We supply parts to model and hobby-robot builders and want our own standard-size analog hobby servo, controlled in angle by the pulses from a radio receiver. It must drop into the mounts, horns and receivers that customers already own.

1. Volume: 200,000 a year.
2. Travel: 180 degrees, set by pulses of 0.5 to 2.5 ms repeated every 20 ms, with the centre at 1.5 ms.
3. Supply: 4.8 to 6 V DC, drawing no more than 1.5 A when stalled.
4. At 4.8 V: at least 0.41 N m at stall, and a running speed of at least 300 degrees/s unloaded.
5. Horns are 10 to 20 mm long. The servo must survive a horn blocked briefly at 6 V, with the side load that this brings.
6. Mount: body through a 41 by 21 mm cut-out; four 4.3 mm holes on 49.5 by 10 mm, centred on the body. No more than 33 mm below the mounting face and 16 mm above it.
7. Output axis on the long centreline, 9.8 mm from the middle of the hole pattern, toward the lead.
8. Horn fit: 25-tooth spline, 5.9 mm over crests and 5.35 mm at roots; 2.6 by 8 mm self-tapping horn screw.
9. Lead: 300 mm, brown, red and orange, with a JR-pattern three-way plug at 2.54 mm for 0.64 mm square pins.
10. Mass: at most 45 g with the lead.
11. Surroundings: 0 to 60 °C, damp air and dust, no immersion.
12. A customer must be able to open it and close it again with common hand tools.

We are a components maker with toolmaking, plastics and rubber moulding, presswork, machining, gear cutting, printing, electronics and assembly lines. Our suppliers cover motors, sensors, bearings, fasteners, cable, castings and sintered parts.

# The design

All heights are measured from the case bottom. X runs along the case toward the lead, from the middle of the hole pattern.

**1. What a blocked horn does**

The rated case is 0.41 N m at 4.8 V. The strength case is a stall at 6 V, where this drive gives 0.57 N m (decision 2). On a 10 mm horn that is 0.57 / 0.01 = 57 N sideways on the output. A stall is a short load, so I size teeth, bearings and flanges for it but do not treat it as duty.

**2. Motor and ratio**

A bought brushed can motor, 15.5 mm across and 18 mm long, fits beside the sensor and board. With 4.5 ohm in the motor and 0.3 ohm in the feed, 4.8 V drives 1 A. Less 0.035 A of idling current, it gives 0.965 × 2.63 = 2.54 mN m.

I estimate the train's efficiency at 0.69.
- Torque needs a ratio of at least 0.41 / (0.00254 × 0.69) = 234.
- Speed allows at most 304: the motor idles in the train at an estimated 15,200 rpm, and 300 degrees/s is 50 rpm.

I choose 5 × 4.45 × 3.5 × 3.3 = 257. At 6 V the motor then has 1.25 - 0.035 = 1.215 A to work with, and the output stalls at 1.215 × 0.00263 × 257 × 0.69 = 0.57 N m.

Three stages would need about 6.2 each. With a ten-tooth pinion of module 0.5, the last wheel would then be some 32 mm across in a 21 mm cut-out. Four stages keep every wheel at or below 17.5 mm.

**3. Five gear axes folded into three**

With each gear on its own axis, the centres add up to 9 + 9 + 9 + 10.9 = 37.9 mm before any wheel or motor radius, and the wheels are too wide to zigzag. So the first and third gears share a pin at X = -1.1, and the second gear stands over the motor at X = -10.1. The output is at 9.8.

The second gear's pin would run into the motor pinion. A moulded hood bridges the pinion and carries the pin, and the gear has a cup that reaches down over the hood.

**4. Teeth sized for the stall**

The last mesh carries 0.57 / 0.00837 = 68 N. With a 5.5 mm face, module 0.5 and a form factor of about 0.4, the root stress is 68 / (5.5 × 0.5 × 0.4) = 62 MPa. The third mesh is close to that.

Plain PA6 yields at about 45 MPa when damp, so it fails. PA6 with 30% glass bears about 100 MPa when damp at room temperature, and less at 60 °C. Faces grow from 1 mm at the motor to 5.5 mm at the output as the load rises.

The compound gears run on hardened 1.5 mm pins. With supports 14 mm apart, the last mesh alone bends the middle pin with about 68 × 14 / 4 = 240 N mm, or some 720 MPa, which rules out soft steel.

**5. Keeping horn load out of the angle sensor**

A 5 kilohm potentiometer under the output reads the true angle, and its 220 degrees cover the travel. If its 3 mm shaft were also the lower bearing, the sensor would take the side load. Instead the output runs on a hollow 5 mm tower of the middle case, through which the shaft passes, and in a bushing under the roof. Four small ribs in the output grip only 0.8 mm of the shaft's flats: they pass the angle and let the shaft pivot.

The horn's middle is 13.2 mm above the tower bearing and the bushing 8.8 mm above it. The bushing therefore takes 57 × 13.2 / 8.8 = 86 N, and about 95 N with its share of the tooth load. Over 6 by 2.3 mm that is 7 MPa, which acetal bears at this low speed. A 6 × 10 × 2.5 ball bearing would fit the same seat, but the load does not call for it. The tower takes up to about 93 N, 2 mm above its plinth, which bends its ABS with some 19 MPa; to be tested hot, at the final ratio.

A lug on the output meets stops in the cover 5 degrees beyond each commanded end.

**6. A case that sets the gear centres**

The case is split in three. The middle piece holds the lower end of every gear axis: the motor's nose bore, both pin seats and the tower. Two halves split along the shafts would put every bearing across a seam.

Four lips with 0.02 mm of play a side place the top cover's bearings over those of the deck. ABS shrinks little, but so close a fit needs the moulds trimmed after trial shots. Walls are 1.2 mm, and 1.05 mm in the top cover, where the output wheel leaves about 0.2 mm a side.

The flanges are 2.4 mm thick. A horn load of 57 N, 12 mm above the mounting face, puts 34 N on a screw; 4.65 mm from the skirt this gives about 18 MPa, before the gusset helps.

Four 2 × 30 mm screws from below clamp all three pieces. Snaps would save them, but would wear with repeated opening.

**7. Board, wires and lead**

The board, 18.4 by 17.4 mm, lies beside the motor and under the potentiometer. It carries a 3.3 V regulator, a small controller and a MOSFET bridge. A foam pad, squeezed from 6 to 5 mm, presses it on four ribs of the bottom cover, so it needs no screws. Three wires go to the potentiometer and two to the motor, with slack to lift the board out.

In a long stall at 6 V the servo takes 6 × 1.25 = 7.5 W and can get hot enough to burn a hand or start a fire. The controller must therefore switch the bridge off when the potentiometer shows that the output stays blocked under high drive; the servo then lets go of its load. It drives again when the pulses call for the other direction, or after the supply has been off. This cut-off is not in the model yet. The drive and the time that it allows are to be found in a hot test at 6 V, with repeated stalls.

The lead leaves at the output end through a rubber strain relief, held in a notch at the lower seam. Stepped lips at both seams hinder dust. There are no seals, as immersion is excluded.

**8. How each family is made**

- Case pieces: injection moulded ABS. The middle case is cored from both ends. The top cover parts under its flanges and drafts both ways from there.
- Four gears: injection moulded PA6-GF30. Each compound gear's pinion ends against a wider wheel or neck, which leaves a hob no run-out.
- Bushing: moulded acetal. Strain relief: moulded TPE, with a slide for the ribbon's way.
- Board: etched FR4, all parts on one side.
- Pad and label: die cut from foam and PET film.
- Bought: motor with brass pinion, potentiometer, pins, screws, plug housing, contacts and wire.

**9. Assembly, deck up and then deck down**

1. Tuck the first gear in, 0.5 mm off its axis, between hood and tower. Press in both pins; the middle one keeps the gear there, under the edge of the hood's boss.
2. Turn the case over. Glue in the motor and screw in the potentiometer.
3. Turn it back on an anvil under the potentiometer. Grease the pins, tower and teeth. Add the second gear, press on the output with the wiper at mid track, and add the third gear.
4. Press the bushing into the top cover and fit the cover.
5. Turn the servo into a nest. Crimp and latch the contacts, thread the strain relief on the lead and solder all eight wires.
6. Seat the board with its pad, then the strain relief and the bottom cover. Tighten the screws crosswise.
7. Power up. The controller finds both stops and stores centre and span. Test, then apply the label.

For service, the four screws free the bottom cover and the board lifts out on its wires. To reach the gears, hold the servo output up and lift off the top cover.

**10. Check against the request**

| Need | Verdict |
|---|---|
| 200,000 a year | Not shown: the pieces are moulded or bought to suit, but mould cavities and line times are to be worked out, and the line rate tested |
| 180 degrees, stated pulses | Met in layout, with stops at ±95 degrees; controller program to be tested |
| 4.8 to 6 V, at most 1.5 A | Met with this motor: 6 / 4.8 = 1.25 A, and about 6 / 4.45 = 1.35 A at 0 °C, where copper resists less; to be checked at 0 °C with the new winding asked for below |
| 0.41 N m at 4.8 V | Met by calculation at room temperature: 0.00254 × 257 × 0.69 = 0.45 N m. Missed at 60 °C, with about 0.36 N m, as worked out below. Efficiency, and torque at 60 °C, to be tested |
| 300 degrees/s | Met by calculation as drawn: 15,200 / 257 × 6 = 355 degrees/s. At the ratio of 293 that torque at 60 °C needs, this motor gives 311, and about 311 / 1.04 = 299 at 0 °C, where its magnets are stronger; to be tested with the new winding |
| Blocked horn at 6 V | Not shown: teeth at 62 MPa against 100 at room temperature, and at least 62 × 293 / 257 = 71 at the higher ratio, without notch or heat. Teeth and pin socket must change as told below; then to be tested, as is the controller's cut-off in a long stall |
| Cut-out and holes | Met for the body, 40.2 by 20.2 mm, and the holes; tilting it in past the strain relief is to be tested |
| 33 mm below, 16 mm above | Met: 29.4 and 13.8 mm |
| Output axis, spline, horn screw | Met as given |
| Lead and plug | Met as given |
| 45 g | Met: about 38 g with lead, by estimate |
| 0 to 60 °C, damp, dust | Missed for torque at 60 °C; the rest to be tested |
| Opens with hand tools | Met: four cross-recessed screws |

Trade-offs that I accept:
- Free play at the horn is about 1.8 degrees by estimate, most of it from bearing play. Less would need closer fits than two mouldings hold.
- A lasting load should stay near a third of the rated torque.
- A third of the stall torque moves the output about 3.5 degrees off its target, and a free output overshoots by about 2. Both are estimates, to be tested.
- The strain relief stands 5.5 mm out, so the servo is tilted into the cut-out, lead end first.

What must change before release, and is not yet in the model below:
- At 60 °C the motor's copper has about 16% more resistance, 5.2 ohm, its ferrite magnets are about 8% weaker, and at 4.8 V the output gives only (4.8 / 5.5 - 0.035) × 0.00263 × 0.92 × 257 × 0.69 = 0.36 N m. The ratio must rise to about 257 × 0.41 / 0.36 = 293 and, to keep up the speed at 0 °C, the motor must be wound for slightly more current within the 1.5 A, with the teeth and pins worked out again for the higher load at a 6 V stall.
- A notch at the tooth root uses up most of the margin at a 6 V stall, before the higher ratio and 60 °C take their share. The last two meshes need wider faces or a larger module.
- The middle pin presses on its ABS socket with about 59 / (1.5 × 1.45) = 27 MPa at that stall, and 31 at the higher ratio, while ABS yields at some 30 MPa at 60 °C. The socket must be longer or lined with metal, and then needs a hot test.

design.py (build123d, millimetres) builds the pieces and their assembly, and ends with product, the parts list, where each made piece names the folder of its shop programs. Its other words: bodies: what moves as one, the first standing still; joins: how the copies of a body hold; joints: a tree, each at 0 in the pose drawn; couples: gears, screws, belts and cables; cables: drawn only; order: each copy with the way it comes from, and how far; show: about six seconds of the product at work; stands: false if it is held, hung or bolted down; mounted: what a wall, door or bench holds; yearly: how many are made in a year; spec: the ratings, loads, sizes and flows of such a product; drives: what moves each axis; tools: tool points with their payload. Part 1 of 2:

FILE: design.py
"""Standard analog hobby servo: 180 degrees, polyamide gears, 4.8 to 6 V."""
import math

from build123d import *


# The servo's own axes: X along the case toward the lead, Y across it, Z up the output shaft from the case bottom.
# The three case pieces and the gears keep their Z heights in these axes.

# Case
CASE_L, CASE_W, HEIGHT, CORNER_R = 40.2, 20.2, 43.2, 1.5
LOWER_SEAM, UPPER_SEAM, SEAM_BREAK = 7, 24.6, 0.1
WALL, COVER_WALL, RIB, DRAFT = 1.2, 1.05, 1, 0.5
LIP_H, LIP_T, LIP_INSET, LIP_PLAY = 0.7, 0.8, 0.6, 0.1  # stepped lips at both seams
LEAD_IN, INSIDE_R = 0.3, 0.4
BOTTOM_R, BOTTOM_DRAFT, SOFT_R = 1.3, 1.5, 0.2
SCREW_X, SCREW_Y, SCREW_SEAT, RELIEF_R = 17.6, 7.6, 1.7, 2.4
SCREW_D, CASE_SCREW_L, POT_SCREW_L, TIP_ROOM = 2, 30, 6, 0.5
CLEAR_D, PILOT_D, PILOT_END, POST_R, PILOT_POST_R = 2.2, 1.7, 34.4, 2.1, 1.9
DECK_UNDER, DECK_TOP = 21.3, 22.6  # the gear deck is sunk below the upper seam
REGISTER_PLAY = 0.02  # a side, on the lips that set the top cover's bearings over the deck's

# Flanges: the standard servo mount, four open holes on 49.5 x 10
FLANGE_L, FLANGE_W, FLANGE_Z, FLANGE_T, FLANGE_R = 55.2, 18.6, 29.4, 2.4, 2.5
MOUNT_L, MOUNT_W, MOUNT_D, MOUNT_SLOT = 49.5, 10, 4.3, 2.6
FLANGE_COVE_R, FLANGE_SIDE_R, SLOT_LIP_R = 0.8, 2, 0.3
GUSSET_T, GUSSET_END, GUSSET_HIGH, GUSSET_LOW = 1, 24.8, 1.9, 0.7

# Roof of the top cover
SHOULDER, ROOF, PAD_TOP, BOSS_TOP, EDGE_R = 34.8, 37.5, 38, 39.2, 0.3
ROOF_BEVEL, ROOF_END_HALF, BLEND_R = 0.5, 8.8, 0.5
ROOF_FOOT, ROOF_END, ROOF_CORNER = 19, 17.5, 14
PAD_FOOT, PAD_START, PAD_END, PAD_HALF, PAD_R = -18.9, -16.6, -4, 8.8, 0.8
PAD_FAR_HALF, PAD_FAR_SIDE = 8.4, 35.7
BUMP_X, BUMP_R, BOSS_D = -4.7, 3.2, 13
LABEL_X, LABEL_L, LABEL_W, LABEL_T = -10.3, 11.8, 16.4, 0.1

# Gear train, 257 to 1 in all
# Tooth forms: pressure angle; the pinion's shift, the wheel's shift and the backlash, in modules
FAST, MEDIUM, SLOW, FINAL = (20, 0.3, -0.3, 0.2), (22.5, 0.3, -0.3, 0.15), (22.5, 0.25, -0.25, 0.1), (22.5, 0.3, 0, 0.1)
# Stages: module, pinion teeth, wheel teeth, tooth form. Stalled at 6 V with all play open, their roots bear 18, 43, 61 and 63 MPa.
# Damp PA6 yields at 45, so the gears are glass-filled, which bears 100 when damp
STAGE_1, STAGE_2, STAGE_3, STAGE_4 = (0.3, 10, 50, FAST), (0.3, 11, 49, MEDIUM), (0.4, 10, 35, SLOW), (0.5, 10, 33, FINAL)


def centres(stage):
    module, pinion_teeth, wheel_teeth, form = stage
    return module * ((pinion_teeth + wheel_teeth) / 2 + form[1] + form[2])


def wheel_tip(stage):
    module, _, wheel_teeth, form = stage
    return module * (wheel_teeth / 2 + 1 + form[2])


def ratio(stage):
    return stage[2] / stage[1]


OUTPUT_X = 9.8
MIDDLE_X = OUTPUT_X - centres(STAGE_4)
END_X = MIDDLE_X - centres(STAGE_2)
MOTOR_X = MIDDLE_X - centres(STAGE_1)

# Heights of the gears, as (underside, top); teeth, pins and tower are greased
END_PLAY, GAP = 0.1, 0.3  # at each thrust face; between pieces that needn't touch
WHEEL_1, PINION_1 = (23, 24), (22.6, 24.3)
WHEEL_2, CUP_TOP, PINION_3 = (24.5, 26), 29.6, (32, 35.6)
WHEEL_3, WHEEL_4 = (32.6, 35.4), (26.5, 32)
CUP_BORE, CUP_D, CUP_HUB_D, THRUST_HUB_D = 8, 10, 5.4, 2.7

# Gear pins as (foot, length): pressed into the deck, a close slip fit in the top cover
PIN_D, MIDDLE_PIN, END_PIN = 1.5, (20.8, 16), (25.3, 12)
GEAR_BORE, PIN_SEAT_D, PIN_SOCKET_D, PIN_BOSS_D, MIDDLE_SOCKET_FOOT = 1.54, 1.48, 1.52, 3.6, 35
HOOD_R, HOOD_UNDER, HOOD_TOP, HOOD_BOSS_D, HOOD_BOSS_TOP, HOOD_DRAFT = 3.6, 24.6, 25.7, 3.4, 28.3, 3
TUCK = 0.5  # the first gear comes down this far off its axis, between hood and tower

# Output: the Futaba 25-tooth servo spline, 5.9 over its crests, cored for a 2.6 horn screw
SPLINE_TEETH, SPLINE_D, SPLINE_FOOT = 25, 5.9, 39.5
SPLINE_ROOT_D, SPLINE_LAND, HORN_PILOT_D, HORN_PILOT_L = 5.35, 0.12, 2.1, 8
JOURNAL_D, JOURNAL_PLAY, COLLAR_D, SHAFT_HOLE_D = 6, 0.1, 6.8, 6.4
BUSH_D, BUSH_L, BUSH_Z, BUSH_PRESS = 10, 2.5, 35.7, 0.04  # the press closes the bore by 0.02
TOWER_D, TOWER_PLAY, TOWER_BORE, TOWER_TOP = 5, 0.08, 3.2, 29.8  # the least play that two mouldings allow
PLINTH_D, PLINTH_FLAT, PLINTH_TOP, TOWER_RIB_H = 8.6, 2, 26.1, 2.4
HUB_D, RIM_BORE, WEB_T = 7.8, 12.4, 2.2
LUG_W, LUG_R, LUG_TOP, STOP_L, STOP_T, STOP_POCKET_R = 3, 7.4, 35.2, 5.2, 1.5, 7.2
GRIP_L, CRUSH_R, CRUSH = 0.8, 0.4, 0.03  # ribs on the potentiometer's flats, and how far these flatten them
TRAVEL, OVERTRAVEL, PULSE_MS = 180, 5, (0.5, 1.5, 2.5)  # the pulses for one end, the centre and the other end

# Motor and potentiometer
MOTOR_D, MOTOR_L, MOTOR_SHAFT_D, NOSE_D, NOSE_L, TAIL_L = 15.5, 18, 1.5, 5, 1, 1.1
SHAFT_FLAT, PINION_PRESS = 0.2, 0.004  # the flat drives; the light press only keeps the pinion on, and leaves its brass ring at 200 MPa
NOSE_PLAY, POCKET_PLAY = 0.03, 0.15  # the nose sets the first mesh; the pocket leaves room for the glue
MOTOR_TAG_Y, MOTOR_TAG_L, POT_TAG_L, TAG_W, TAG_T = 4.8, 1.6, 2.4, 1.6, 0.3
POT_D, POT_L, POT_PLAY, POT_SHAFT_D, POT_FLATS, POT_SHAFT_TOP = 13, 6, 0.05, 3, 1.6, 33.8
POT_EAR_X, POT_EAR_T, POT_SEAT_H, POT_TAG_X, POT_TAG_PITCH = -8.7, 1.6, 2, 5, 2.5

# Control board, parts toward the bottom cover; the foam pad, squeezed from 6 to 5, presses it on that cover's ribs
BOARD_L, BOARD_W, BOARD_T, BOARD_Z, BOARD_NOTCH_R = 18.4, 17.4, 1, 9.3, 2.3
BOARD_X, BOARD_RIBS_X, BOARD_RIB_Y = SCREW_X - BOARD_L / 2, (0.4, OUTPUT_X), 7.5
LEAD_PADS_X, INNER_PADS_X, PAD_PITCH = 13.3, 0.4, 2
FOAM_X, FOAM_L, FOAM_W, FOAM_T, FOAM_R = 8.6, 10, 10, 6, 4

# Strain relief and lead; sections are (across the case, along the shaft)
LEAD_Z, LEAD_D, WIRE_D = 4.8, 1.5, 0.8
RELIEF_COLLAR, RELIEF_ROOT, RELIEF_TIP, COLLAR_T, RELIEF_L = (7, 4.4), (6.2, 3.6), (5.8, 3), 1.3, 5.5
NOTCH, RELIEF_NECK, GROOVE_W = (5.8, 3), (6.2, 3.4), 1.3  # the notch squeezes the neck's rubber by a fifth, on to the ribbon

# Plug: JR servo socket, three ways at 2.54 for 0.64 square pins
PLUG_PITCH, PLUG_L, PLUG_T, PLUG_NOSE_W, PLUG_GRIP_W, PLUG_NOSE_L = 2.54, 14.3, 2.6, 7.6, 8.2, 9
WINDOW, FLAP_TIP, FLAP_W, PIN_ENTRY = (3.3, 8.2), 5.4, 1.2, 1.15
WAY, CONTACT_W, CONTACT_NOSE, CONTACT_END = 1.7, 1.6, 0.9, 12.5
PLUG_AT, PLUG_TURN = (45.9, -36, 0), -2

ON_BASE = (Align.CENTER, Align.CENTER, Align.MIN)
SLOPE = math.tan(math.radians(DRAFT))
CORNERS = [(sx * SCREW_X, sy * SCREW_Y) for sx in (1, -1) for sy in (1, -1)]
LIP_FOOT = LOWER_SEAM - LIP_H
MOTOR_BACK, POT_BACK = DECK_UNDER - MOTOR_L, DECK_UNDER - POT_L
POT_SCREW_X, BOARD_TOP = OUTPUT_X + POT_EAR_X, BOARD_Z + BOARD_T


def polar(radius, angle):
    return radius * math.cos(angle), radius * math.sin(angle)


def outline(z, inset=0.0):
    """The case's section at height z, set in from its widest."""
    with BuildSketch(Plane.XY.offset(z)) as section:
        RectangleRounded(CASE_L - 2 * inset, CASE_W - 2 * inset, max(CORNER_R - inset, 2 * INSIDE_R))
    return section.sketch


def discs(z, diameter, *places):
    with BuildSketch(Plane.XY.offset(z)) as section:
        with Locations(*places):
            Circle(diameter / 2)
    return section.sketch


def bars(z, length, width, *places):
    with BuildSketch(Plane.XY.offset(z)) as section:
        with Locations(*places):
            Rectangle(length, width)
    return section.sketch


def corner_posts(z, radius=POST_R):
    """Four posts, round toward the inside, that run out into the corners."""
    reach = 2 * radius
    with BuildSketch(Plane.XY.offset(z)) as section:
        with Locations(*[(x + math.copysign(reach, x), y + math.copysign(reach, y)) for x, y in CORNERS]):
            RectangleRounded(2 * (reach + radius), 2 * (reach + radius), radius)
    return section.sketch


def board_ribs(z, reach=2 * RIB):
    """Four ribs on the long walls that reach over the board's edges."""
    return bars(z, RIB, reach, *[(x, s * (BOARD_RIB_Y + reach / 2)) for x in BOARD_RIBS_X for s in (1, -1)])


def drafted(section, height, angle=DRAFT):
    """A section extruded up or down with draft: a positive angle narrows it on the way, a negative one widens it."""
    with BuildPart() as prisms:
        for face in section.faces():
            with BuildPart() as prism:
                extrude(face, height, dir=(0, 0, 1))
                walls = prism.faces() - prism.faces().filter_by(Plane.XY)
                draft(walls, Plane(origin=face.center(), z_dir=(0, 0, height)), angle)
    return prisms.part


def rim(builder, z, diameter):
    """The round edge at height z that is nearest to that diameter."""
    circles = builder.edges().filter_by(GeomType.CIRCLE).filter_by(lambda edge: edge.is_closed and abs(edge.arc_center.Z - z) < 0.01)
    return min(circles, key=lambda edge: abs(2 * edge.radius - diameter))


def teeth(z, module, count, form, shift):
    """An involute spur gear's section with round roots; a tooth stands on +X."""
    angle, backlash = math.radians(form[0]), form[3]
    pitch_r = module * count / 2
    base_r, tip_r, root_r = pitch_r * math.cos(angle), pitch_r + module * (1 + shift), pitch_r - module * (1.25 - shift)
    thickness = module * (math.pi / 2 + 2 * shift * math.tan(angle) - backlash / 2)
    form_r = max(base_r, root_r + 0.3 * module)
    radii, step = (form_r, (form_r + tip_r) / 2, tip_r), 2 * math.pi / count

    def half(r):
        roll = math.acos(base_r / r)
        return thickness / (2 * pitch_r) + math.tan(angle) - angle - math.tan(roll) + roll

    with BuildSketch(Plane.XY.offset(z)) as section:
        with BuildLine():
            for k in range(count):
                mid = k * step
                rising, falling = ([polar(r, mid + side * half(r)) for r in radii] for side in (-1, 1))
                ThreePointArc(*rising)
                Line(rising[-1], falling[-1])
                ThreePointArc(*falling[::-1])
                ThreePointArc(falling[0], polar(root_r, mid + step / 2), polar(form_r, mid + step - half(form_r)))
        make_face()
    return section.sketch


def pinion(z, stage):
    module, count, _, form = stage
    return teeth(z, module, count, form, form[1])


def wheel(z, stage):
    module, _, count, form = stage
    return teeth(z, module, count, form, form[2])


def facet(a, b, c):
    """The plane through three points, facing up."""
    normal = (Vector(b) - Vector(a)).cross(Vector(c) - Vector(a))
    return Plane(origin=a, z_dir=normal if normal.Z > 0 else -normal)


def gear_roof(top, inset=0.0):
    """The faceted roof over the gears, or the room under it."""
    half, eaves = CASE_W / 2, ROOF - ROOF_BEVEL
    facets = [facet((ROOF_FOOT, 0, SHOULDER), (ROOF_FOOT, 1, SHOULDER), (ROOF_END, 0, ROOF)),
              facet((PAD_FOOT, 0, SHOULDER), (PAD_FOOT, 1, SHOULDER), (PAD_START, 0, PAD_TOP))]
    for s in (1, -1):
        facets += [facet((0, s * half, eaves), (1, s * half, eaves), (0, s * (half - ROOF_BEVEL), ROOF)),
                   facet((ROOF_CORNER, s * half, eaves), (CASE_L / 2 - CORNER_R, s * half, SHOULDER - 2 * EDGE_R), (ROOF_END, s * ROOF_END_HALF, ROOF)),
                   facet((PAD_FOOT, s * half, PAD_FAR_SIDE), (PAD_END, s * half, eaves - EDGE_R), (PAD_START, s * PAD_FAR_HALF, PAD_TOP))]
    foot = SHOULDER - max(inset, 2 * BLEND_R)
    with BuildPart() as roof:
        extrude(outline(foot, inset + (foot - (UPPER_SEAM if inset else FLANGE_Z)) * SLOPE), top - inset - foot, taper=DRAFT)
        for plane in facets:
            split(bisect_by=plane.offset(-inset), keep=Keep.BOTTOM)
    return roof.part


def travel_stops(z):
    """Two cored blocks on the side walls, which the output's lug meets; they end clear of the third wheel."""
    with BuildSketch(Plane.XY.offset(z)) as section:
        with Locations(Location((OUTPUT_X, 0), TRAVEL / 2 + OVERTRAVEL)):
            with Locations((BUSH_D / 2 + LEAD_IN, LUG_W / 2)):
                Rectangle(CASE_W / 2, STOP_L, align=Align.MIN)
            with Locations((STOP_POCKET_R, LUG_W / 2 + STOP_T)):
                RectangleRounded(CASE_W / 2, STOP_L - 2 * STOP_T, 2 * INSIDE_R, align=Align.MIN, mode=Mode.SUBTRACT)
        with Locations((MIDDLE_X, 0)):
            Circle(wheel_tip(STAGE_3) + GAP, mode=Mode.SUBTRACT)
        mirror(about=Plane.XZ)
    return section.sketch


def flange_plan(z, inset):
    """Both flanges, whose sides sweep into the corners of the skirt."""
    with BuildSketch(Plane.XY.offset(z)) as section:
        RectangleRounded(FLANGE_L - 2 * inset, FLANGE_W - 2 * inset, FLANGE_R - inset)
        add(outline(0, inset + SEAM_BREAK / 2))
        fillet(section.vertices().filter_by(lambda corner: abs(corner.X) < CASE_L / 2 and abs(abs(corner.Y) + inset - FLANGE_W / 2) < 0.01), FLANGE_SIDE_R + inset)
    return section.sketch


def make_top_cover():
    ceiling = ROOF - COVER_WALL
    sockets = [(MIDDLE_X, MIDDLE_SOCKET_FOOT, sum(MIDDLE_PIN)), (END_X, PINION_3[1] + END_PLAY, sum(END_PIN))]
    with BuildPart() as cover:
        # Skirt, drafted both ways from the underside of the flanges, with a rounded shoulder
        add(drafted(outline(FLANGE_Z), SHOULDER - FLANGE_Z))
        add(drafted(outline(FLANGE_Z), UPPER_SEAM - FLANGE_Z))
        chamfer(cover.edges().group_by(Axis.Z)[0], SEAM_BREAK)
        fillet(cover.edges().group_by(Axis.Z)[-1], BLEND_R)
        # Flanges with open holes, blended into the skirt
        with BuildPart() as flanges:
            add(drafted(flange_plan(FLANGE_Z, 0), FLANGE_T, 1))
            fillet(flanges.edges().group_by(Axis.Z)[-1], SOFT_R)
            with BuildSketch(Plane.XY.offset(FLANGE_Z)) as openings:
                with GridLocations(MOUNT_L, MOUNT_W, 2, 2):
                    Circle(MOUNT_D / 2)
                with GridLocations(FLANGE_L, MOUNT_W, 2, 2):
                    Rectangle(FLANGE_L - MOUNT_L, MOUNT_SLOT)
                fillet(openings.vertices().filter_by(lambda corner: MOUNT_L / 2 < abs(corner.X) < FLANGE_L / 2), SLOT_LIP_R)
            extrude(amount=FLANGE_T, mode=Mode.SUBTRACT)
        with BuildPart() as coves:
            extrude(outline(FLANGE_Z, -2 * FLANGE_COVE_R), FLANGE_T)
            extrude(outline(FLANGE_Z + FLANGE_T, SEAM_BREAK / 2), 2 * FLANGE_COVE_R)
            fillet(coves.faces().filter_by(Plane.XY).sort_by(Axis.Z)[1].inner_wires()[0].edges(), FLANGE_COVE_R)
            add(drafted(flange_plan(FLANGE_Z, EDGE_R), FLANGE_T + FLANGE_COVE_R, 1), mode=Mode.INTERSECT)
        # A gusset with a rounded crest on each flange
        with BuildPart() as gussets:
            with BuildSketch(Plane.XZ):
                with BuildLine():
                    root, top = CASE_L / 2 - COVER_WALL / 2, FLANGE_Z + FLANGE_T
                    crown = ((root + GUSSET_END) / 2, top + (GUSSET_HIGH + GUSSET_LOW) / 2 + 0.2)
                    Polyline((root, top + GUSSET_HIGH), (root, top), (GUSSET_END + 0.1, top), (GUSSET_END, top + GUSSET_LOW))
                    ThreePointArc((GUSSET_END, top + GUSSET_LOW), crown, (root, top + GUSSET_HIGH))
                make_face()
            extrude(amount=GUSSET_T / 2, both=True)
            fillet(gussets.edges() - gussets.edges().group_by(Axis.Z)[0] - gussets.edges().group_by(Axis.X)[0], EDGE_R)
            mirror(about=Plane.YZ)
        # Gear roof
        with BuildPart() as roof:
            add(gear_roof(ROOF))
            fillet(roof.edges().group_by(Axis.Z)[-1], BLEND_R)
        # Label pad, with the bump beside the middle pin
        with BuildPart() as pad:
            with BuildSketch(Plane.XY.offset(SHOULDER)):
                with Locations((PAD_END, 0)):
                    RectangleRounded(CASE_L / 2, 2 * PAD_HALF, PAD_R, align=(Align.MAX, Align.CENTER))
                with Locations((BUMP_X, 0)):
                    Circle(BUMP_R)
            extrude(amount=PAD_TOP - SHOULDER)
            fillet(pad.edges().group_by(Axis.Z)[-1], SOFT_R)
            add(gear_roof(BOSS_TOP), mode=Mode.INTERSECT)
        # Output boss
        extrude(discs(ROOF, BOSS_D, (OUTPUT_X, 0)), BOSS_TOP - ROOF, taper=2)
        fillet(cover.edges().group_by(Axis.Z)[-1], BLEND_R)
        fillet(rim(cover, ROOF, BOSS_D), EDGE_R)
        # Gear room, leaving screw posts, pin bosses, the bushing's ring and two travel stops
        with BuildPart(mode=Mode.SUBTRACT):
            add(drafted(outline(UPPER_SEAM, COVER_WALL), SHOULDER - COVER_WALL - UPPER_SEAM))
            with BuildPart() as vault:
                add(gear_roof(ROOF, COVER_WALL))
                fillet(vault.edges().group_by(Axis.Z)[-1].filter_by(Axis.Y), 2 * INSIDE_R)
            add(drafted(corner_posts(UPPER_SEAM, PILOT_POST_R), ROOF - UPPER_SEAM, -DRAFT), mode=Mode.SUBTRACT)
            for x, foot, _ in sockets:
                extrude(discs(foot, PIN_BOSS_D, (x, 0)), ceiling - foot, mode=Mode.SUBTRACT)
            extrude(discs(BUSH_Z, BUSH_D + 2 * WALL, (OUTPUT_X, 0)), ceiling - BUSH_Z, mode=Mode.SUBTRACT)
            add(drafted(travel_stops(WHEEL_3[0]), ceiling - WHEEL_3[0], -DRAFT), mode=Mode.SUBTRACT)
        # Shaft hole; the bushing's seat, pin sockets and screw pilots, each with a lead-in
        extrude(discs(BUSH_Z, SHAFT_HOLE_D, (OUTPUT_X, 0)), BOSS_TOP - BUSH_Z, mode=Mode.SUBTRACT)
        extrude(discs(BUSH_Z, BUSH_D - BUSH_PRESS, (OUTPUT_X, 0)), BUSH_L, mode=Mode.SUBTRACT)
        chamfer(rim(cover, BUSH_Z, BUSH_D), SOFT_R)
        for x, foot, pin_top in sockets:
            extrude(discs(foot, PIN_SOCKET_D, (x, 0)), pin_top + END_PLAY - foot, mode=Mode.SUBTRACT)
            extrude(discs(foot, PIN_SOCKET_D + 2 * SOFT_R, (x, 0)), SOFT_R, taper=45, mode=Mode.SUBTRACT)
        add(drafted(discs(UPPER_SEAM, PILOT_D, *CORNERS), PILOT_END - UPPER_SEAM), mode=Mode.SUBTRACT)
        extrude(discs(UPPER_SEAM, CLEAR_D, *CORNERS), 3 * LEAD_IN, taper=20, mode=Mode.SUBTRACT)
    return cover.part


def pinion_room():
    """The motor pinion's room in the hood: the tip of the core pin that forms the nose's bore."""
    return drafted(discs(DECK_TOP, NOSE_D + NOSE_PLAY, (MOTOR_X, 0)), HOOD_UNDER - DECK_TOP, HOOD_DRAFT)


def make_middle_case():
    boss_foot, pin_boss_top, waist = POT_BACK + POT_EAR_T, WHEEL_1[0] - END_PLAY, (LIP_FOOT + UPPER_SEAM) / 2
    with BuildPart() as case:
        # Wall between the seams, the lower lip, and the tongue that closes the cable notch
        add(drafted(outline(LOWER_SEAM), UPPER_SEAM - LOWER_SEAM))
        extrude(outline(LIP_FOOT, LIP_INSET + LIP_PLAY), LIP_H)
        extrude(bars(LIP_FOOT, WALL, NOTCH[0] - 2 * LIP_PLAY, ((CASE_L - WALL) / 2, 0)), LIP_H)
        # Room under the deck, leaving screw posts, motor pocket, potentiometer seat and boss, and the board's back-stops
        with BuildPart(mode=Mode.SUBTRACT) as room:
            add(drafted(outline(LIP_FOOT, WALL), DECK_UNDER - LIP_FOOT))
            fillet(room.edges().group_by(Axis.Z)[-1], INSIDE_R)
            add(drafted(corner_posts(LIP_FOOT), DECK_UNDER - LIP_FOOT, -DRAFT), mode=Mode.SUBTRACT)
            # The pocket is a cradle round a third of the motor and a rib on each of three walls
            with BuildPart(mode=Mode.SUBTRACT):
                depth, cradle_end, pocket_d = DECK_UNDER - BOARD_Z, MOTOR_X + MOTOR_D / 4, MOTOR_D + POCKET_PLAY
                add(drafted(discs(DECK_UNDER, pocket_d + 2 * WALL, (MOTOR_X, 0)), -depth))
                add(drafted(bars(DECK_UNDER, WALL, CASE_W, (cradle_end + WALL / 2, 0)), -depth))
                split(bisect_by=Plane(origin=(cradle_end, 0, DECK_UNDER), z_dir=(1, 0, SLOPE)), keep=Keep.TOP)
                add(drafted(bars(DECK_UNDER, RIB, CASE_W, (MOTOR_X, 0)), -depth / 2))
                add(drafted(bars(DECK_UNDER, CASE_W, RIB, (MOTOR_X - WALL, 0)), -depth / 2))
                add(drafted(discs(DECK_UNDER, pocket_d, (MOTOR_X, 0)), -depth, -DRAFT), mode=Mode.SUBTRACT)
                add(drafted(discs(BOARD_Z, pocket_d + 2 * LEAD_IN, (MOTOR_X, 0)), 2 * LEAD_IN, 30), mode=Mode.SUBTRACT)
            with BuildSketch(Plane.XY.offset(DECK_UNDER)):
                with Locations((OUTPUT_X, 0)):
                    Circle((POT_D + GAP) / 2 + RIB)
                    Rectangle(RIB, CASE_W)
                    Circle((POT_D + POT_PLAY) / 2, mode=Mode.SUBTRACT)
                with Locations((MIDDLE_X + RIB, 0)):
                    Rectangle(PIN_BOSS_D - RIB, PIN_BOSS_D - RIB)
            extrude(amount=-POT_SEAT_H, mode=Mode.SUBTRACT)
            extrude(discs(DECK_UNDER - POT_SEAT_H, POT_D + GAP, (OUTPUT_X, 0)), LEAD_IN, taper=30)
            add(drafted(discs(DECK_UNDER, 2 * SCREW_D, (POT_SCREW_X, 0)), boss_foot - DECK_UNDER), mode=Mode.SUBTRACT)
            add(drafted(bars(DECK_UNDER, SCREW_D, SCREW_D, (POT_SCREW_X - SCREW_D, 0)), boss_foot - DECK_UNDER), mode=Mode.SUBTRACT)
            add(drafted(board_ribs(BOARD_TOP + GAP), DECK_UNDER - BOARD_TOP - GAP, -DRAFT), mode=Mode.SUBTRACT)
        # Well over the deck, leaving the screw posts; on its rim, four lips that register the top cover
        inset, post = COVER_WALL + REGISTER_PLAY + LIP_T / 2, PILOT_POST_R + 2 * LIP_PLAY
        with BuildPart(mode=Mode.SUBTRACT):
            add(drafted(outline(UPPER_SEAM, inset + LIP_T / 2), DECK_TOP - UPPER_SEAM))
            add(drafted(corner_posts(UPPER_SEAM), DECK_TOP - UPPER_SEAM, -DRAFT), mode=Mode.SUBTRACT)
        add(drafted(bars(UPPER_SEAM, 2 * (SCREW_X - post), LIP_T, *[(0, s * (CASE_W / 2 - inset)) for s in (1, -1)]), LIP_H, 3))
        add(drafted(bars(UPPER_SEAM, LIP_T, 2 * (SCREW_Y - post), *[(s * (CASE_L / 2 - inset), 0) for s in (1, -1)]), LIP_H, 3))
        # Output tower, on a plinth that is flat toward the first wheel and ribbed toward three walls
        add(drafted(discs(TOWER_TOP, TOWER_D, (OUTPUT_X, 0)), DECK_TOP - TOWER_TOP, -DRAFT))
        chamfer(case.edges().group_by(Axis.Z)[-1], SOFT_R)
        with BuildSketch(Plane.XY.offset(DECK_TOP)):
            with Locations((OUTPUT_X, 0)):
                Circle(PLINTH_D / 2)
            with Locations((OUTPUT_X - PLINTH_FLAT, 0)):
                Rectangle(PLINTH_D, PLINTH_D, align=(Align.MAX, Align.CENTER), mode=Mode.SUBTRACT)
        extrude(amount=PLINTH_TOP - DECK_TOP, taper=DRAFT)
        with BuildSketch(Plane.XY.offset(DECK_TOP)):
            with Locations((OUTPUT_X, 0)):
                Rectangle(RIB, CASE_W - 2 * inset)
                Rectangle(CASE_L / 2 - inset - OUTPUT_X, RIB, align=(Align.MIN, Align.CENTER))
        extrude(amount=TOWER_RIB_H)
        add(drafted(discs(TOWER_TOP, TOWER_BORE, (OUTPUT_X, 0)), DECK_UNDER - TOWER_TOP, -DRAFT), mode=Mode.SUBTRACT)
        # Boss of the middle pin, and the hood that carries the end pin over the motor pinion, cut back for the first wheel
        extrude(discs(DECK_TOP, PIN_BOSS_D, (MIDDLE_X, 0)), pin_boss_top - DECK_TOP)
        with BuildPart():
            add(drafted(discs(HOOD_TOP, 2 * HOOD_R, (END_X, 0)), DECK_TOP - HOOD_TOP, -HOOD_DRAFT))
            add(drafted(discs(DECK_TOP, 2 * (wheel_tip(STAGE_1) + GAP), (MIDDLE_X, 0)), HOOD_TOP - DECK_TOP, -DRAFT), mode=Mode.SUBTRACT)
            add(pinion_room(), mode=Mode.SUBTRACT)
            extrude(discs(HOOD_UNDER, HOOD_BOSS_D, (END_X, 0)), HOOD_BOSS_TOP - HOOD_UNDER)
        # Bore for the motor's nose, closed all round, and the pin seats, each with a lead-in
        extrude(discs(DECK_UNDER, NOSE_D + NOSE_PLAY, (MOTOR_X, 0)), DECK_TOP - DECK_UNDER, mode=Mode.SUBTRACT)
        chamfer(rim(case, DECK_UNDER, NOSE_D), SOFT_R)
        for x, top, foot in ((MIDDLE_X, pin_boss_top, MIDDLE_PIN[0]), (END_X, HOOD_BOSS_TOP, END_PIN[0])):
            extrude(discs(top, PIN_SEAT_D, (x, 0)), foot - top, mode=Mode.SUBTRACT)
            add(drafted(discs(top, PIN_SEAT_D + 2 * SOFT_R, (x, 0)), -SOFT_R, 45), mode=Mode.SUBTRACT)
        # Screw holes, cored from both ends, and the pilot of the potentiometer screw
        for end in (LIP_FOOT, UPPER_SEAM):
            add(drafted(discs(waist, CLEAR_D, *CORNERS), end - waist, -DRAFT), mode=Mode.SUBTRACT)
        add(drafted(discs(boss_foot, PILOT_D, (POT_SCREW_X, 0)), POT_SCREW_L - POT_EAR_T + TIP_ROOM), mode=Mode.SUBTRACT)
    return case.part


def cable_notch():
    foot = LEAD_Z - NOTCH[1] / 2
    with BuildPart() as notch:
        add(drafted(bars(foot, 2 * WALL, NOTCH[0], (CASE_L / 2 - WALL, 0)), LOWER_SEAM - foot, -DRAFT))
        add(drafted(outline(LOWER_SEAM), -LOWER_SEAM, BOTTOM_DRAFT), mode=Mode.INTERSECT)
    return notch.part


def make_bottom_cover():
    with BuildPart() as cover:
        add(drafted(outline(LOWER_SEAM), -LOWER_SEAM, BOTTOM_DRAFT))
        fillet(cover.edges().group_by(Axis.Z)[0], BOTTOM_R)
        chamfer(cover.edges().group_by(Axis.Z)[-1], SEAM_BREAK)
        # Relieved corners for the screw heads
        extrude(corner_posts(0, RELIEF_R), SCREW_SEAT, mode=Mode.SUBTRACT)
        # Room, leaving screw posts and the ribs that bear on the board
        with BuildPart(mode=Mode.SUBTRACT) as room:
            add(drafted(outline(LIP_FOOT, WALL), WALL - LIP_FOOT, BOTTOM_DRAFT))
            fillet(room.edges().group_by(Axis.Z)[0], INSIDE_R)
            add(drafted(corner_posts(LIP_FOOT), WALL - LIP_FOOT, -DRAFT), mode=Mode.SUBTRACT)
            extrude(corner_posts(WALL, RELIEF_R + RIB), SCREW_SEAT, mode=Mode.SUBTRACT)
            add(drafted(board_ribs(LIP_FOOT), WALL - LIP_FOOT, -DRAFT), mode=Mode.SUBTRACT)
        extrude(outline(LIP_FOOT, LIP_INSET), LIP_H, mode=Mode.SUBTRACT)
        add(drafted(board_ribs(LIP_FOOT, BOARD_W / 2 - BOARD_RIB_Y), BOARD_Z - LIP_FOOT))
        # Ring behind the motor's tail, which keeps the motor in mesh should its glue let go
        ring_h = MOTOR_BACK - TAIL_L - GAP - WALL
        add(drafted(discs(WALL, NOSE_D, (MOTOR_X, 0)), ring_h))
        add(drafted(discs(WALL, NOSE_D - 2 * RIB, (MOTOR_X, 0)), ring_h, -DRAFT), mode=Mode.SUBTRACT)
        fillet([rim(cover, WALL, NOSE_D), rim(cover, WALL, NOSE_D - 2 * RIB)], LEAD_IN)
        # Cable notch and screw holes
        add(cable_notch(), mode=Mode.SUBTRACT)
        add(drafted(discs(SCREW_SEAT, CLEAR_D, *CORNERS), LOWER_SEAM - SCREW_SEAT, -DRAFT), mode=Mode.SUBTRACT)
    return cover.part


def make_output_gear():
    foot, top = WHEEL_4
    collar_top, slot_top, grip_foot = BUSH_Z - 2 * END_PLAY, POT_SHAFT_TOP + 2 * GAP, POT_SHAFT_TOP - LEAD_IN - GRIP_L
    with BuildPart() as gear:
        # Spline with straight flanks, and a chamfered tip
        with BuildSketch(Plane.XY.offset(SPLINE_FOOT)):
            step = 2 * math.pi / SPLINE_TEETH
            Polygon(*[polar(d / 2, turn * step + side * SPLINE_LAND / d) for k in range(SPLINE_TEETH)
                      for turn, d in ((k, SPLINE_D), (k + 0.5, SPLINE_ROOT_D)) for side in (-1, 1)], align=None)
        extrude(amount=HEIGHT - SPLINE_FOOT)
        add(drafted(discs(HEIGHT, SPLINE_ROOT_D - SOFT_R, (0, 0)), SPLINE_FOOT - HEIGHT, -45), mode=Mode.INTERSECT)
        # Wheel, cored between hub and rim, with the stop lug
        extrude(wheel(foot, STAGE_4), top - foot)
        with BuildPart(mode=Mode.SUBTRACT) as recess:
            add(drafted(discs(foot + WEB_T, RIM_BORE, (0, 0)), top - foot - WEB_T, -1))
            add(drafted(discs(foot + WEB_T, HUB_D, (0, 0)), top - foot - WEB_T, 1), mode=Mode.SUBTRACT)
            fillet(recess.edges().group_by(Axis.Z)[0], INSIDE_R)
        with BuildPart() as lug:
            add(drafted(discs(foot + WEB_T, 2 * LUG_R, (0, 0)), LUG_TOP - foot - WEB_T))
            chamfer(lug.edges().group_by(Axis.Z)[-1], 2 * EDGE_R)
            add(drafted(bars(foot + WEB_T, 2 * LUG_R, LUG_W, (LUG_R, 0)), LUG_TOP - foot - WEB_T), mode=Mode.INTERSECT)
        # Thrust collar and journal
        add(drafted(discs(top, COLLAR_D, (0, 0)), collar_top - top))
        extrude(discs(collar_top, JOURNAL_D, (0, 0)), SPLINE_FOOT - collar_top)
        # Bore for the tower, on whose top the gear rests
        add(drafted(discs(TOWER_TOP, TOWER_D + TOWER_PLAY, (0, 0)), foot - TOWER_TOP, -DRAFT), mode=Mode.SUBTRACT)
        extrude(discs(foot, TOWER_D + TOWER_PLAY + 2 * LEAD_IN, (0, 0)), LEAD_IN, taper=45, mode=Mode.SUBTRACT)
        # Slot for the potentiometer shaft. Four short ribs grip only the tip of its flats, where it can pivot and slide sideways:
        # they pass the angle without play, and leave the side load to tower and bushing
        with BuildPart(mode=Mode.SUBTRACT):
            extrude(discs(TOWER_TOP, POT_SHAFT_D + GAP, (0, 0)), slot_top - TOWER_TOP)
            extrude(bars(TOWER_TOP, JOURNAL_D, POT_FLATS + GAP, (0, 0)), slot_top - TOWER_TOP, mode=Mode.INTERSECT)
            with BuildSketch(Plane.XY.offset(grip_foot)):
                with GridLocations(POT_FLATS, POT_FLATS + 2 * (CRUSH_R - CRUSH), 2, 2):
                    Circle(CRUSH_R)
            extrude(amount=slot_top - grip_foot, mode=Mode.SUBTRACT)
        # Hole for the horn screw
        add(drafted(discs(HEIGHT - HORN_PILOT_L, HORN_PILOT_D, (0, 0)), HORN_PILOT_L, -DRAFT), mode=Mode.SUBTRACT)
        add(drafted(discs(HEIGHT, HORN_PILOT_D + 3 * LEAD_IN, (0, 0)), -2 * LEAD_IN, 45), mode=Mode.SUBTRACT)
    return gear.part


def pin_bore(foot, top):
    """A compound gear's running bore, with a lead-in at the end that meets the pin."""
    with BuildPart() as bore:
        extrude(discs(foot, GEAR_BORE, (0, 0)), top - foot)
        extrude(discs(foot, GEAR_BORE + LEAD_IN, (0, 0)), LEAD_IN, taper=30)
    return bore.part


def make_first_gear():
    top = WHEEL_4[0] - END_PLAY
    with BuildPart() as gear:
        extrude(wheel(WHEEL_1[0], STAGE_1), WHEEL_1[1] - WHEEL_1[0])
        extrude(pinion(WHEEL_1[1], STAGE_2), WHEEL_2[1] + END_PLAY - WHEEL_1[1])
        # Hub on which the third gear stands
        extrude(discs(WHEEL_2[1], THRUST_HUB_D, (0, 0)), top - WHEEL_2[1])
        add(pin_bore(WHEEL_1[0], top), mode=Mode.SUBTRACT)
    return gear.part


def make_second_gear():
    foot, seat = WHEEL_2[0], HOOD_BOSS_TOP + END_PLAY
    with BuildPart() as gear:
        extrude(wheel(foot, STAGE_2), WHEEL_2[1] - foot)
        # Cup that reaches down over the hood
        extrude(discs(WHEEL_2[1], CUP_D, (0, 0)), CUP_TOP - WHEEL_2[1], taper=1)
        fillet(gear.edges().group_by(Axis.Z)[-1], 2 * EDGE_R)
        extrude(discs(foot, CUP_BORE, (0, 0)), seat - foot, taper=1, mode=Mode.SUBTRACT)
        extrude(discs(CUP_TOP, CUP_HUB_D, (0, 0)), PINION_3[0] - CUP_TOP, taper=1)
        fillet([rim(gear, seat, CUP_BORE), rim(gear, CUP_TOP, CUP_HUB_D), rim(gear, WHEEL_2[1], CUP_D)], LEAD_IN)
        extrude(pinion(PINION_3[0], STAGE_3), PINION_3[1] - PINION_3[0])
        add(pin_bore(seat, PINION_3[1]), mode=Mode.SUBTRACT)
    return gear.part


def make_third_gear():
    with BuildPart() as gear:
        extrude(wheel(WHEEL_3[0], STAGE_3), WHEEL_3[1] - WHEEL_3[0])
        extrude(pinion(WHEEL_4[0], STAGE_4), WHEEL_3[0] - WHEEL_4[0])
        # Recess for the cover's pin boss
        extrude(discs(WHEEL_3[1], PIN_BOSS_D + 2 * GAP, (0, 0)), MIDDLE_SOCKET_FOOT - END_PLAY - WHEEL_3[1], mode=Mode.SUBTRACT)
        add(pin_bore(WHEEL_4[0], WHEEL_3[1]), mode=Mode.SUBTRACT)
    return gear.part


def flatted_end(z, press=0.0):
    with BuildSketch(Plane.XY.offset(z)) as section:
        Circle((MOTOR_SHAFT_D - press) / 2)
        split(bisect_by=Plane.YZ.offset(MOTOR_SHAFT_D / 2 - SHAFT_FLAT), keep=Keep.BOTTOM)
    return section.sketch


def make_motor_pinion():  # a stock pinion, which the motor's maker fits
    with BuildPart() as gear:
        extrude(pinion(0, STAGE_1), PINION_1[1] - PINION_1[0])
        extrude(flatted_end(0, PINION_PRESS), PINION_1[1] - PINION_1[0], mode=Mode.SUBTRACT)
    return gear.part


def make_output_bushing():  # 6 x 10 x 2.5, the size of an open MR106 ball bearing
    with BuildPart() as bush:
        Cylinder(BUSH_D / 2, BUSH_L, align=ON_BASE)
        Cylinder((JOURNAL_D + JOURNAL_PLAY) / 2, BUSH_L, align=ON_BASE, mode=Mode.SUBTRACT)
        chamfer(rim(bush, BUSH_L, BUSH_D), LEAD_IN)
        extrude(discs(0, JOURNAL_D + LEAD_IN, (0, 0)), LEAD_IN, taper=30, mode=Mode.SUBTRACT)
    return bush.part


def relief_section(x, wide, high):
    with BuildSketch(Plane.YZ.offset(x)) as section:
        RectangleRounded(wide, high, BLEND_R)
    return section.sketch


def ribbon_way(x):
    with BuildSketch(Plane.YZ.offset(x)) as section:
        SlotOverall(3 * LEAD_D, LEAD_D)
    return section.sketch


def make_strain_relief():
    """Along X from the outside of the end wall."""
    inner_end = -GROOVE_W - RIB
    with BuildPart() as relief:
        # Inner flange and groove
        extrude(relief_section(inner_end, *RELIEF_COLLAR), RIB)
        extrude(relief_section(-GROOVE_W, *RELIEF_NECK), GROOVE_W)
        # Collar, tapered sleeve and the bead round its tip
        extrude(relief_section(0, *RELIEF_COLLAR), COLLAR_T)
        loft([relief_section(COLLAR_T, *RELIEF_ROOT), relief_section(RELIEF_L, *RELIEF_TIP)])
        extrude(relief_section(RELIEF_L, *[size + 0.4 for size in RELIEF_TIP]), -RIB)
        extrude(ribbon_way(inner_end), RELIEF_L - inner_end, mode=Mode.SUBTRACT)
    return relief.part


def make_label():
    with BuildPart() as label:
        with BuildSketch():
            RectangleRounded(LABEL_L, LABEL_W, PAD_R)
        extrude(amount=LABEL_T)
    return label.part


def make_insulating_pad():
    with BuildPart() as pad:
        with BuildSketch():
            RectangleRounded(FOAM_L, FOAM_W, FOAM_R)
        extrude(amount=FOAM_T)
    return pad.part


def make_control_board():
    with BuildPart() as board:
        with BuildSketch():
            Rectangle(BOARD_L, BOARD_W)
            with Locations(*[(SCREW_X - BOARD_X + BOARD_NOTCH_R, s * (SCREW_Y + BOARD_NOTCH_R)) for s in (1, -1)]):
                RectangleRounded(4 * BOARD_NOTCH_R, 4 * BOARD_NOTCH_R, BOARD_NOTCH_R, mode=Mode.SUBTRACT)
        extrude(amount=BOARD_T)
    return board.part


def make_motor():  # the front face is at z = 0
    with BuildPart() as motor:
        extrude(discs(0, MOTOR_D, (0, 0)), -MOTOR_L)
        fillet(motor.edges().filter_by(GeomType.CIRCLE), 0.5)
        extrude(discs(0, NOSE_D, (0, 0)), NOSE_L)
        extrude(discs(-MOTOR_L, NOSE_D, (0, 0)), -TAIL_L)
        extrude(bars(-MOTOR_L, TAG_W, TAG_T, (0, MOTOR_TAG_Y), (0, -MOTOR_TAG_Y)), -MOTOR_TAG_L)
        extrude(discs(NOSE_L, MOTOR_SHAFT_D + 0.04, (0, 0)), -MOTOR_L - NOSE_L, mode=Mode.SUBTRACT)
    return motor.part


def make_motor_rotor():
    with BuildPart() as rotor:
        extrude(discs(-MOTOR_L, MOTOR_SHAFT_D, (0, 0)), PINION_1[0] - MOTOR_BACK)
        extrude(flatted_end(PINION_1[0] - DECK_UNDER), PINION_1[1] - PINION_1[0])
    return rotor.part


def make_potentiometer():  # the front face is at z = 0
    with BuildPart() as pot:
        extrude(discs(0, POT_D, (0, 0)), -POT_L)
        chamfer(pot.edges().group_by(Axis.Z)[-1], LEAD_IN)
        with BuildSketch(Plane.XY.offset(-POT_L)):
            with Locations((POT_EAR_X / 2, 0)):
                SlotCenterToCenter(-POT_EAR_X, 2 * SCREW_D)
            with Locations((POT_EAR_X, 0)):
                Circle(CLEAR_D / 2, mode=Mode.SUBTRACT)
        extrude(amount=POT_EAR_T)
        extrude(bars(-POT_L, TAG_W, TAG_T, *[(POT_TAG_X, k * POT_TAG_PITCH) for k in (-1, 0, 1)]), -POT_TAG_L)
        extrude(discs(0, POT_SHAFT_D + 0.04, (0, 0)), 1 - POT_L, mode=Mode.SUBTRACT)
    return pot.part


def make_potentiometer_shaft():
    flats_foot, top = TOWER_TOP - LEAD_IN - DECK_UNDER, POT_SHAFT_TOP - DECK_UNDER
    with BuildPart() as shaft:
        extrude(discs(1 - POT_L, POT_SHAFT_D, (0, 0)), top + POT_L - 1)
        extrude(bars(flats_foot, POT_SHAFT_D, 1, (0, (POT_FLATS + 1) / 2), (0, -(POT_FLATS + 1) / 2)), top - flats_foot, mode=Mode.SUBTRACT)
        chamfer(shaft.edges().group_by(Axis.Z)[-1], LEAD_IN)
    return shaft.part


def make_pin(length):  # ISO 8734
    with BuildPart() as pin:
        Cylinder(PIN_D / 2, length, align=ON_BASE)
        chamfer(pin.edges().filter_by(GeomType.CIRCLE), 0.15)
    return pin.part


def make_screw(length):
    """Thread-forming screw with a cross-recessed pan head."""
    head_r, head_h, point = 1.9, 1.66, 1.6
    with BuildPart() as screw:
        with BuildSketch(Plane.XZ):
            with BuildLine():
                Polyline((1.3, head_h), (0, head_h), (0, -length), (0.2, -length), (SCREW_D / 2, point - length), (SCREW_D / 2, 0), (head_r, 0), (head_r, 0.9))
                TangentArc((head_r, 0.9), (1.3, head_h), tangent=(0, 1))
            make_face()
        revolve(axis=Axis.Z)
        with BuildPart(mode=Mode.SUBTRACT):
            with BuildSketch(Plane.XY.offset(head_h)):
                Rectangle(2.2, 0.5)
                Rectangle(0.5, 2.2)
            extrude(amount=-1.1)
            extrude(discs(head_h, 2.1, (0, 0)), -1.1, taper=30, mode=Mode.INTERSECT)
    return screw.part


def make_plug_housing():
    """Lies on z = 0, latch windows up; the mating face is at y = 0."""
    ways = [k * PLUG_PITCH for k in (-1, 0, 1)]
    way_top = (PLUG_T + WAY) / 2
    with BuildPart() as plug:
        extrude(bars(0, PLUG_NOSE_W, PLUG_NOSE_L, (0, PLUG_NOSE_L / 2)), PLUG_T)
        chamfer(plug.edges().filter_by(Axis.Y).group_by(Axis.Z)[0], 0.4)
        extrude(bars(0, PLUG_GRIP_W, PLUG_L - PLUG_NOSE_L, (0, (PLUG_L + PLUG_NOSE_L) / 2)), PLUG_T)
        fillet(plug.edges().filter_by(Axis.Z).group_by(Axis.Y)[-1], EDGE_R)
        # Three ways, each with a square pin entry and a window
        extrude(bars(way_top, WAY, PLUG_L, *[(x, CONTACT_NOSE + PLUG_L / 2) for x in ways]), -WAY, mode=Mode.SUBTRACT)
        with BuildSketch(Plane.XZ):
            with Locations(*[(x, PLUG_T / 2) for x in ways]):
                Rectangle(PIN_ENTRY, PIN_ENTRY)
        extrude(amount=-CONTACT_NOSE, taper=10, mode=Mode.SUBTRACT)
        extrude(bars(way_top, WAY + 0.3, WINDOW[1] - WINDOW[0], *[(x, sum(WINDOW) / 2) for x in ways]), PLUG_T, mode=Mode.SUBTRACT)
        # Flaps, whose barbs drop behind the contacts
        for x in ways:
            with BuildSketch(Plane.YZ.offset(x)):
                Polygon((FLAP_TIP, PLUG_T), (FLAP_TIP, way_top - 0.4), (FLAP_TIP + 1.5, way_top), (WINDOW[1], way_top), (WINDOW[1], PLUG_T), align=None)
            extrude(amount=FLAP_W / 2, both=True)
    return plug.part


def make_socket_contact():
    """Along Y, in the housing's coordinates: pin socket, open neck and crimp barrel."""
    sheet, socket_end, barrel_start = 0.2, FLAP_TIP - 0.05, WINDOW[1]
    with BuildPart() as contact:
        with BuildSketch(Plane.XZ.offset(-CONTACT_NOSE)):
            RectangleRounded(CONTACT_W, CONTACT_W, sheet)
            Rectangle(0.64, 0.64, mode=Mode.SUBTRACT)
        extrude(amount=CONTACT_NOSE - socket_end)
        extrude(bars(-CONTACT_W / 2, CONTACT_W - 2 * sheet, CONTACT_END - socket_end, (0, (CONTACT_END + socket_end) / 2)), sheet / 2)
        with BuildSketch(Plane.XZ.offset(-barrel_start)):
            RectangleRounded(CONTACT_W, CONTACT_W, 2 * sheet)
        extrude(amount=barrel_start - CONTACT_END)
    return contact.part


SERVO = Location((0, 0, CASE_W / 2), (90, 0, 0))

ROTOR_TURN = (0, 0, 180 / STAGE_1[1])  # half a tooth
PLUG = Location(PLUG_AT, (0, 0, PLUG_TURN))
UP, DOWN = [0, -1, 0], [0, 1, 0]
PLUG_BACK = list((PLUG * Location((0, 1, 0))).position - PLUG.position)
BEND, LOOP_X, LOOP_Y = 3.5 * WIRE_D, 7.5, 3.4

# Middle line of the 300 mm ribbon between strain relief and plug: place, heading, and its roll from standing on edge
RIBBON = [((31.6, -0.3, 10.3), (0.45, 0.87, -0.2), 0), ((33.8, 13.5, 4.8), (0, 1, -0.32), 15), ((32.6, 29, 1.9), (-0.15, 1, -0.08), 75),
          ((25, 66, 0.8), (-0.25, 1, 0), 90), ((20, 104, 1.7), (0.1, 1, 0.05), 115), ((38, 124, 2.4), (1, 0, 0), 180),
          ((55, 104, 1.7), (0, -1, -0.05), 245), ((49, 66, 0.8), (-0.15, -1, 0), 270),
          ((45.8, 27, 0.8), (-0.02, -1, 0), 270), ((45.7, 5, 0.8), (0.05, -1, 0), 270)]


def at(x=0.0, y=0.0, z=0.0, turn=(0, 0, 0)):
    return SERVO * Location((x, y, z), turn)


def point(x, y, z):
    return list(at(x, y, z).position)


def lead_core(k):
    """One core of the lead from its hole in the board to its contact; k is 1 for signal, 0 for plus, -1 for ground."""
    bend = BOARD_Z - LEAD_Z
    way = [(point(LEAD_PADS_X, k * PAD_PITCH, BOARD_Z), DOWN), (point(LEAD_PADS_X + bend, k * LEAD_D, LEAD_Z), [1, 0, 0]),
           (point(CASE_L / 2 + RELIEF_L, k * LEAD_D, LEAD_Z), [1, 0, 0])]
    for place, heading, roll in RIBBON:
        right = Vector(heading).cross(Vector(0, 0, 1)).normalized()
        high, wide = polar(k * LEAD_D, math.radians(roll))
        way.append((list(Vector(place) + right * wide + right.cross(Vector(heading).normalized()) * high), list(heading)))
    inward = [-part for part in PLUG_BACK]
    for spread, y in ((LEAD_D + 0.3, PLUG_L + 9), (PLUG_PITCH, PLUG_L), (PLUG_PITCH, CONTACT_END)):
        way.append((list((PLUG * Location((k * spread, y, PLUG_T / 2))).position), inward))
    return [["case", *step] for step in way]


def inner_wire(*way):
    """Places and headings in the servo's axes."""
    return [["case", point(*place), [dx, -dz, dy]] for place, (dx, dy, dz) in way]


def motor_wire(side):
    """From its hole in the board, round a loop that lets the board be lifted out, to the motor's tag."""
    y, z = side * MOTOR_TAG_Y, MOTOR_BACK - MOTOR_TAG_L + WIRE_D
    return inner_wire(((INNER_PADS_X, y, BOARD_Z), (0, 0, -1)), ((INNER_PADS_X + BEND, y + side * 0.6, BOARD_Z - BEND), (1, side * 0.3, 0)),
                      ((LOOP_X, side * (LOOP_Y + BEND), z + 3), (1, 0, -0.3)), ((LOOP_X + BEND, side * LOOP_Y, z + 1.5), (0, -side, -0.3)),
                      ((LOOP_X, side * (LOOP_Y - BEND), z), (-1, 0, 0)), ((MOTOR_X + TAG_W / 2, y, z), (-1, 0, 0)))


def sensor_wire(k):
    """From its hole in the board, in a slack bow round the foam pad, to the potentiometer's tag."""
    side, y = k or 1, k * PAD_PITCH
    bow, z = side * (FOAM_W / 2 + (1.8 if k else 0.7)), BOARD_TOP + (BEND + 0.6 if k else BEND - 0.8)
    return inner_wire(((INNER_PADS_X, y, BOARD_TOP), (0, 0, 1)), ((INNER_PADS_X + 1.5, y + side * 2.4, BOARD_TOP + BEND), (0.7, side, 0.1)),
                      ((FOAM_X - 1.5, bow, z), (1, 0, 0)), ((FOAM_X + 2, bow, z), (1, 0, 0)),
                      ((OUTPUT_X + POT_TAG_X, k * POT_TAG_PITCH + side * TAG_T / 2, POT_BACK - POT_TAG_L + WIRE_D), (0, -side, 0 if k else 1)))


if __name__ == "__main__":
    case_screw, contact = make_screw(CASE_SCREW_L), make_socket_contact()
    assembly = Compound(children=[
        at() * make_middle_case(),  # Middle case-1
        at() * make_top_cover(),  # Top cover-1
        at() * make_bottom_cover(),  # Bottom cover-1
        at(OUTPUT_X) * make_output_gear(),  # Output gear-1
        at(MIDDLE_X) * make_third_gear(),  # Third gear-1
        at(END_X) * make_second_gear(),  # Second gear-1
        at(MIDDLE_X) * make_first_gear(),  # First gear-1
        at(MOTOR_X, 0, PINION_1[0], ROTOR_TURN) * make_motor_pinion(),  # Motor pinion-1
        at(OUTPUT_X, 0, BUSH_Z) * make_output_bushing(),  # Output bushing-1
        at(MIDDLE_X, 0, MIDDLE_PIN[0]) * make_pin(MIDDLE_PIN[1]),  # Middle pin-1
        at(END_X, 0, END_PIN[0]) * make_pin(END_PIN[1]),  # End pin-1
        at(MOTOR_X, 0, DECK_UNDER) * make_motor(),  # Motor-1
        at(MOTOR_X, 0, DECK_UNDER, ROTOR_TURN) * make_motor_rotor(),  # Motor rotor-1
        at(OUTPUT_X, 0, DECK_UNDER) * make_potentiometer(),  # Potentiometer-1
        at(OUTPUT_X, 0, DECK_UNDER) * make_potentiometer_shaft(),  # Potentiometer shaft-1
        at(POT_SCREW_X, 0, POT_BACK, (180, 0, 0)) * make_screw(POT_SCREW_L),  # Potentiometer screw-1
        at(BOARD_X, 0, BOARD_TOP, (180, 0, 0)) * make_control_board(),  # Control board-1
        at(FOAM_X, 0, BOARD_TOP) * make_insulating_pad(),  # Insulating pad-1
        at(CASE_L / 2, 0, LEAD_Z) * make_strain_relief(),  # Strain relief-1
        *[at(x, y, SCREW_SEAT, (180, 0, 0)) * case_screw for x, y in CORNERS],  # Case screw
        at(LABEL_X, 0, PAD_TOP) * make_label(),  # Label-1
        PLUG * make_plug_housing(),  # Plug housing-1
        *[PLUG * Location((k * PLUG_PITCH, 0, PLUG_T / 2)) * contact for k in (-1, 0, 1)],  # Socket contact
    ])

BLACK, WHITE = "#2e2a2d plastic", "#e9e4e4 plastic"
MOTOR = "brushed DC motor 15.5 x 18 with brass pinion m0.3 z10, 4.8 to 6 V, 16800 rpm and 2.7 mN m stall at 4.8 V, 1.3 A stall at 6 V"
POTENTIOMETER = "servo potentiometer 13 mm, 5k linear, 220 degrees, flatted 3 mm shaft"
MOTOR_OHMS, FEED_OHMS, IDLE_AMPS, TORQUE_PER_AMP = 4.5, 0.3, 0.035, 0.00263  # the feed is plug, lead and bridge; N m an ampere
EFFICIENCY = 0.69  # four meshes and all journals at a greased friction of 0.1, with the rated load on the horn


def stall(volts):
    """N m at the spline."""
    motor = TORQUE_PER_AMP * (volts / (MOTOR_OHMS + FEED_OHMS) - IDLE_AMPS)
    return round(motor * math.prod(map(ratio, (STAGE_1, STAGE_2, STAGE_3, STAGE_4))) * EFFICIENCY, 2)


CASE_SCREWS = [f"Case screw-{k}" for k in (1, 2, 3, 4)]
CONTACTS = [f"Socket contact-{k}" for k in (1, 2, 3)]


def hinge(name, x, z):
    return {"name": name, "type": "hinge", "on": "case", "moves": name, "at": point(x, 0, z), "axis": UP}


def put(copies, way, travel):
    return {"put": copies, "from": way, "travel": travel}


product = {
    "name": "Standard analog servo, 180 degrees, polyamide gears",
    "yearly": 200000,
    "pieces": {
        "Middle case": {"folder": "middle_case", "material": "ABS", "finish": BLACK},
        "Top cover": {"folder": "top_cover", "material": "ABS", "finish": BLACK},
        "Bottom cover": {"folder": "bottom_cover", "material": "ABS", "finish": BLACK},
        "Output gear": {"folder": "output_gear", "material": "PA6-GF30", "finish": WHITE},
        "Third gear": {"folder": "third_gear", "material": "PA6-GF30", "finish": WHITE},
        "Second gear": {"folder": "second_gear", "material": "PA6-GF30", "finish": WHITE},
        "First gear": {"folder": "first_gear", "material": "PA6-GF30", "finish": WHITE},
        "Output bushing": {"folder": "output_bushing", "material": "acetal (POM)", "finish": WHITE},
        "Strain relief": {"folder": "strain_relief", "material": "TPE", "finish": "black rubber"},
        "Control board": {"folder": "control_board", "material": "FR4", "finish": "green plastic"},
        "Insulating pad": {"folder": "insulating_pad", "material": "foam", "finish": "dark grey foam"},
        "Label": {"folder": "label", "material": "PET", "finish": "#bdb9c4 plastic"},
        "Middle pin": {"bought": f"hardened dowel pin {PIN_D} m6 x {MIDDLE_PIN[1]}, steel, ISO 8734", "material": "bearing steel 100Cr6", "finish": "steel", "grams": 0.22},
        "End pin": {"bought": f"hardened dowel pin {PIN_D} m6 x {END_PIN[1]}, steel, ISO 8734", "material": "bearing steel 100Cr6", "finish": "steel", "grams": 0.17},
        "Case screw": {"bought": f"TAPPING {SCREW_D}x{CASE_SCREW_L}", "finish": "blackened steel"},  # threaded only near its point
        "Potentiometer screw": {"bought": f"TAPPING {SCREW_D}x{POT_SCREW_L}"},
        "Motor": {"bought": MOTOR, "material": "steel", "finish": "zinc steel", "grams": 13.7},
        "Motor rotor": {"bought": MOTOR, "material": "steel", "finish": "steel", "grams": 0.3},  # its shaft; the armature weighs with the can
        "Motor pinion": {"bought": MOTOR, "material": "brass", "finish": "brass", "grams": 0.09},
        "Potentiometer": {"bought": POTENTIOMETER, "material": "PBT-GF30", "finish": "#22406e plastic", "grams": 2},
        "Potentiometer shaft": {"bought": POTENTIOMETER, "material": "brass", "finish": "brass", "grams": 0.8},
        "Plug housing": {"bought": "JR servo plug housing, 3 ways at 2.54", "material": "PA6", "finish": BLACK, "grams": 0.2},
        "Socket contact": {"bought": "crimp socket contact for 0.64 square pins, gold plated, 3 A", "material": "phosphor bronze", "finish": "gold", "grams": 0.07},
    },
    "bodies": {
        "case": ["Middle case-1"],
        "output": ["Output gear-1", "Potentiometer shaft-1"],
        "third gear": ["Third gear-1"],
        "second gear": ["Second gear-1"],
        "first gear": ["First gear-1"],
        "rotor": ["Motor rotor-1", "Motor pinion-1"],
    },
    "joins": [
        ["Potentiometer shaft-1", "Output gear-1", "press"],  # on its flats, between the slot's crush ribs
        ["Motor pinion-1", "Motor rotor-1", "press"],
        ["Middle pin-1", "Middle case-1", "press"],
        ["End pin-1", "Middle case-1", "press"],
        ["Output bushing-1", "Top cover-1", "press"],
        ["Motor-1", "Middle case-1", "glue"],
        ["Insulating pad-1", "Control board-1", "glue"],
        ["Label-1", "Top cover-1", "glue"],
        *[[contact, "Plug housing-1", "snap"] for contact in CONTACTS],
    ],
    "joints": [
        {**hinge("output", OUTPUT_X, BUSH_Z), "range": [-TRAVEL / 2, TRAVEL / 2]},  # the controller's; the lug meets its stops 5 degrees further
        hinge("third gear", MIDDLE_X, WHEEL_3[0]),
        hinge("second gear", END_X, PINION_3[0]),
        hinge("first gear", MIDDLE_X, WHEEL_1[1]),
        hinge("rotor", MOTOR_X, DECK_UNDER),
    ],
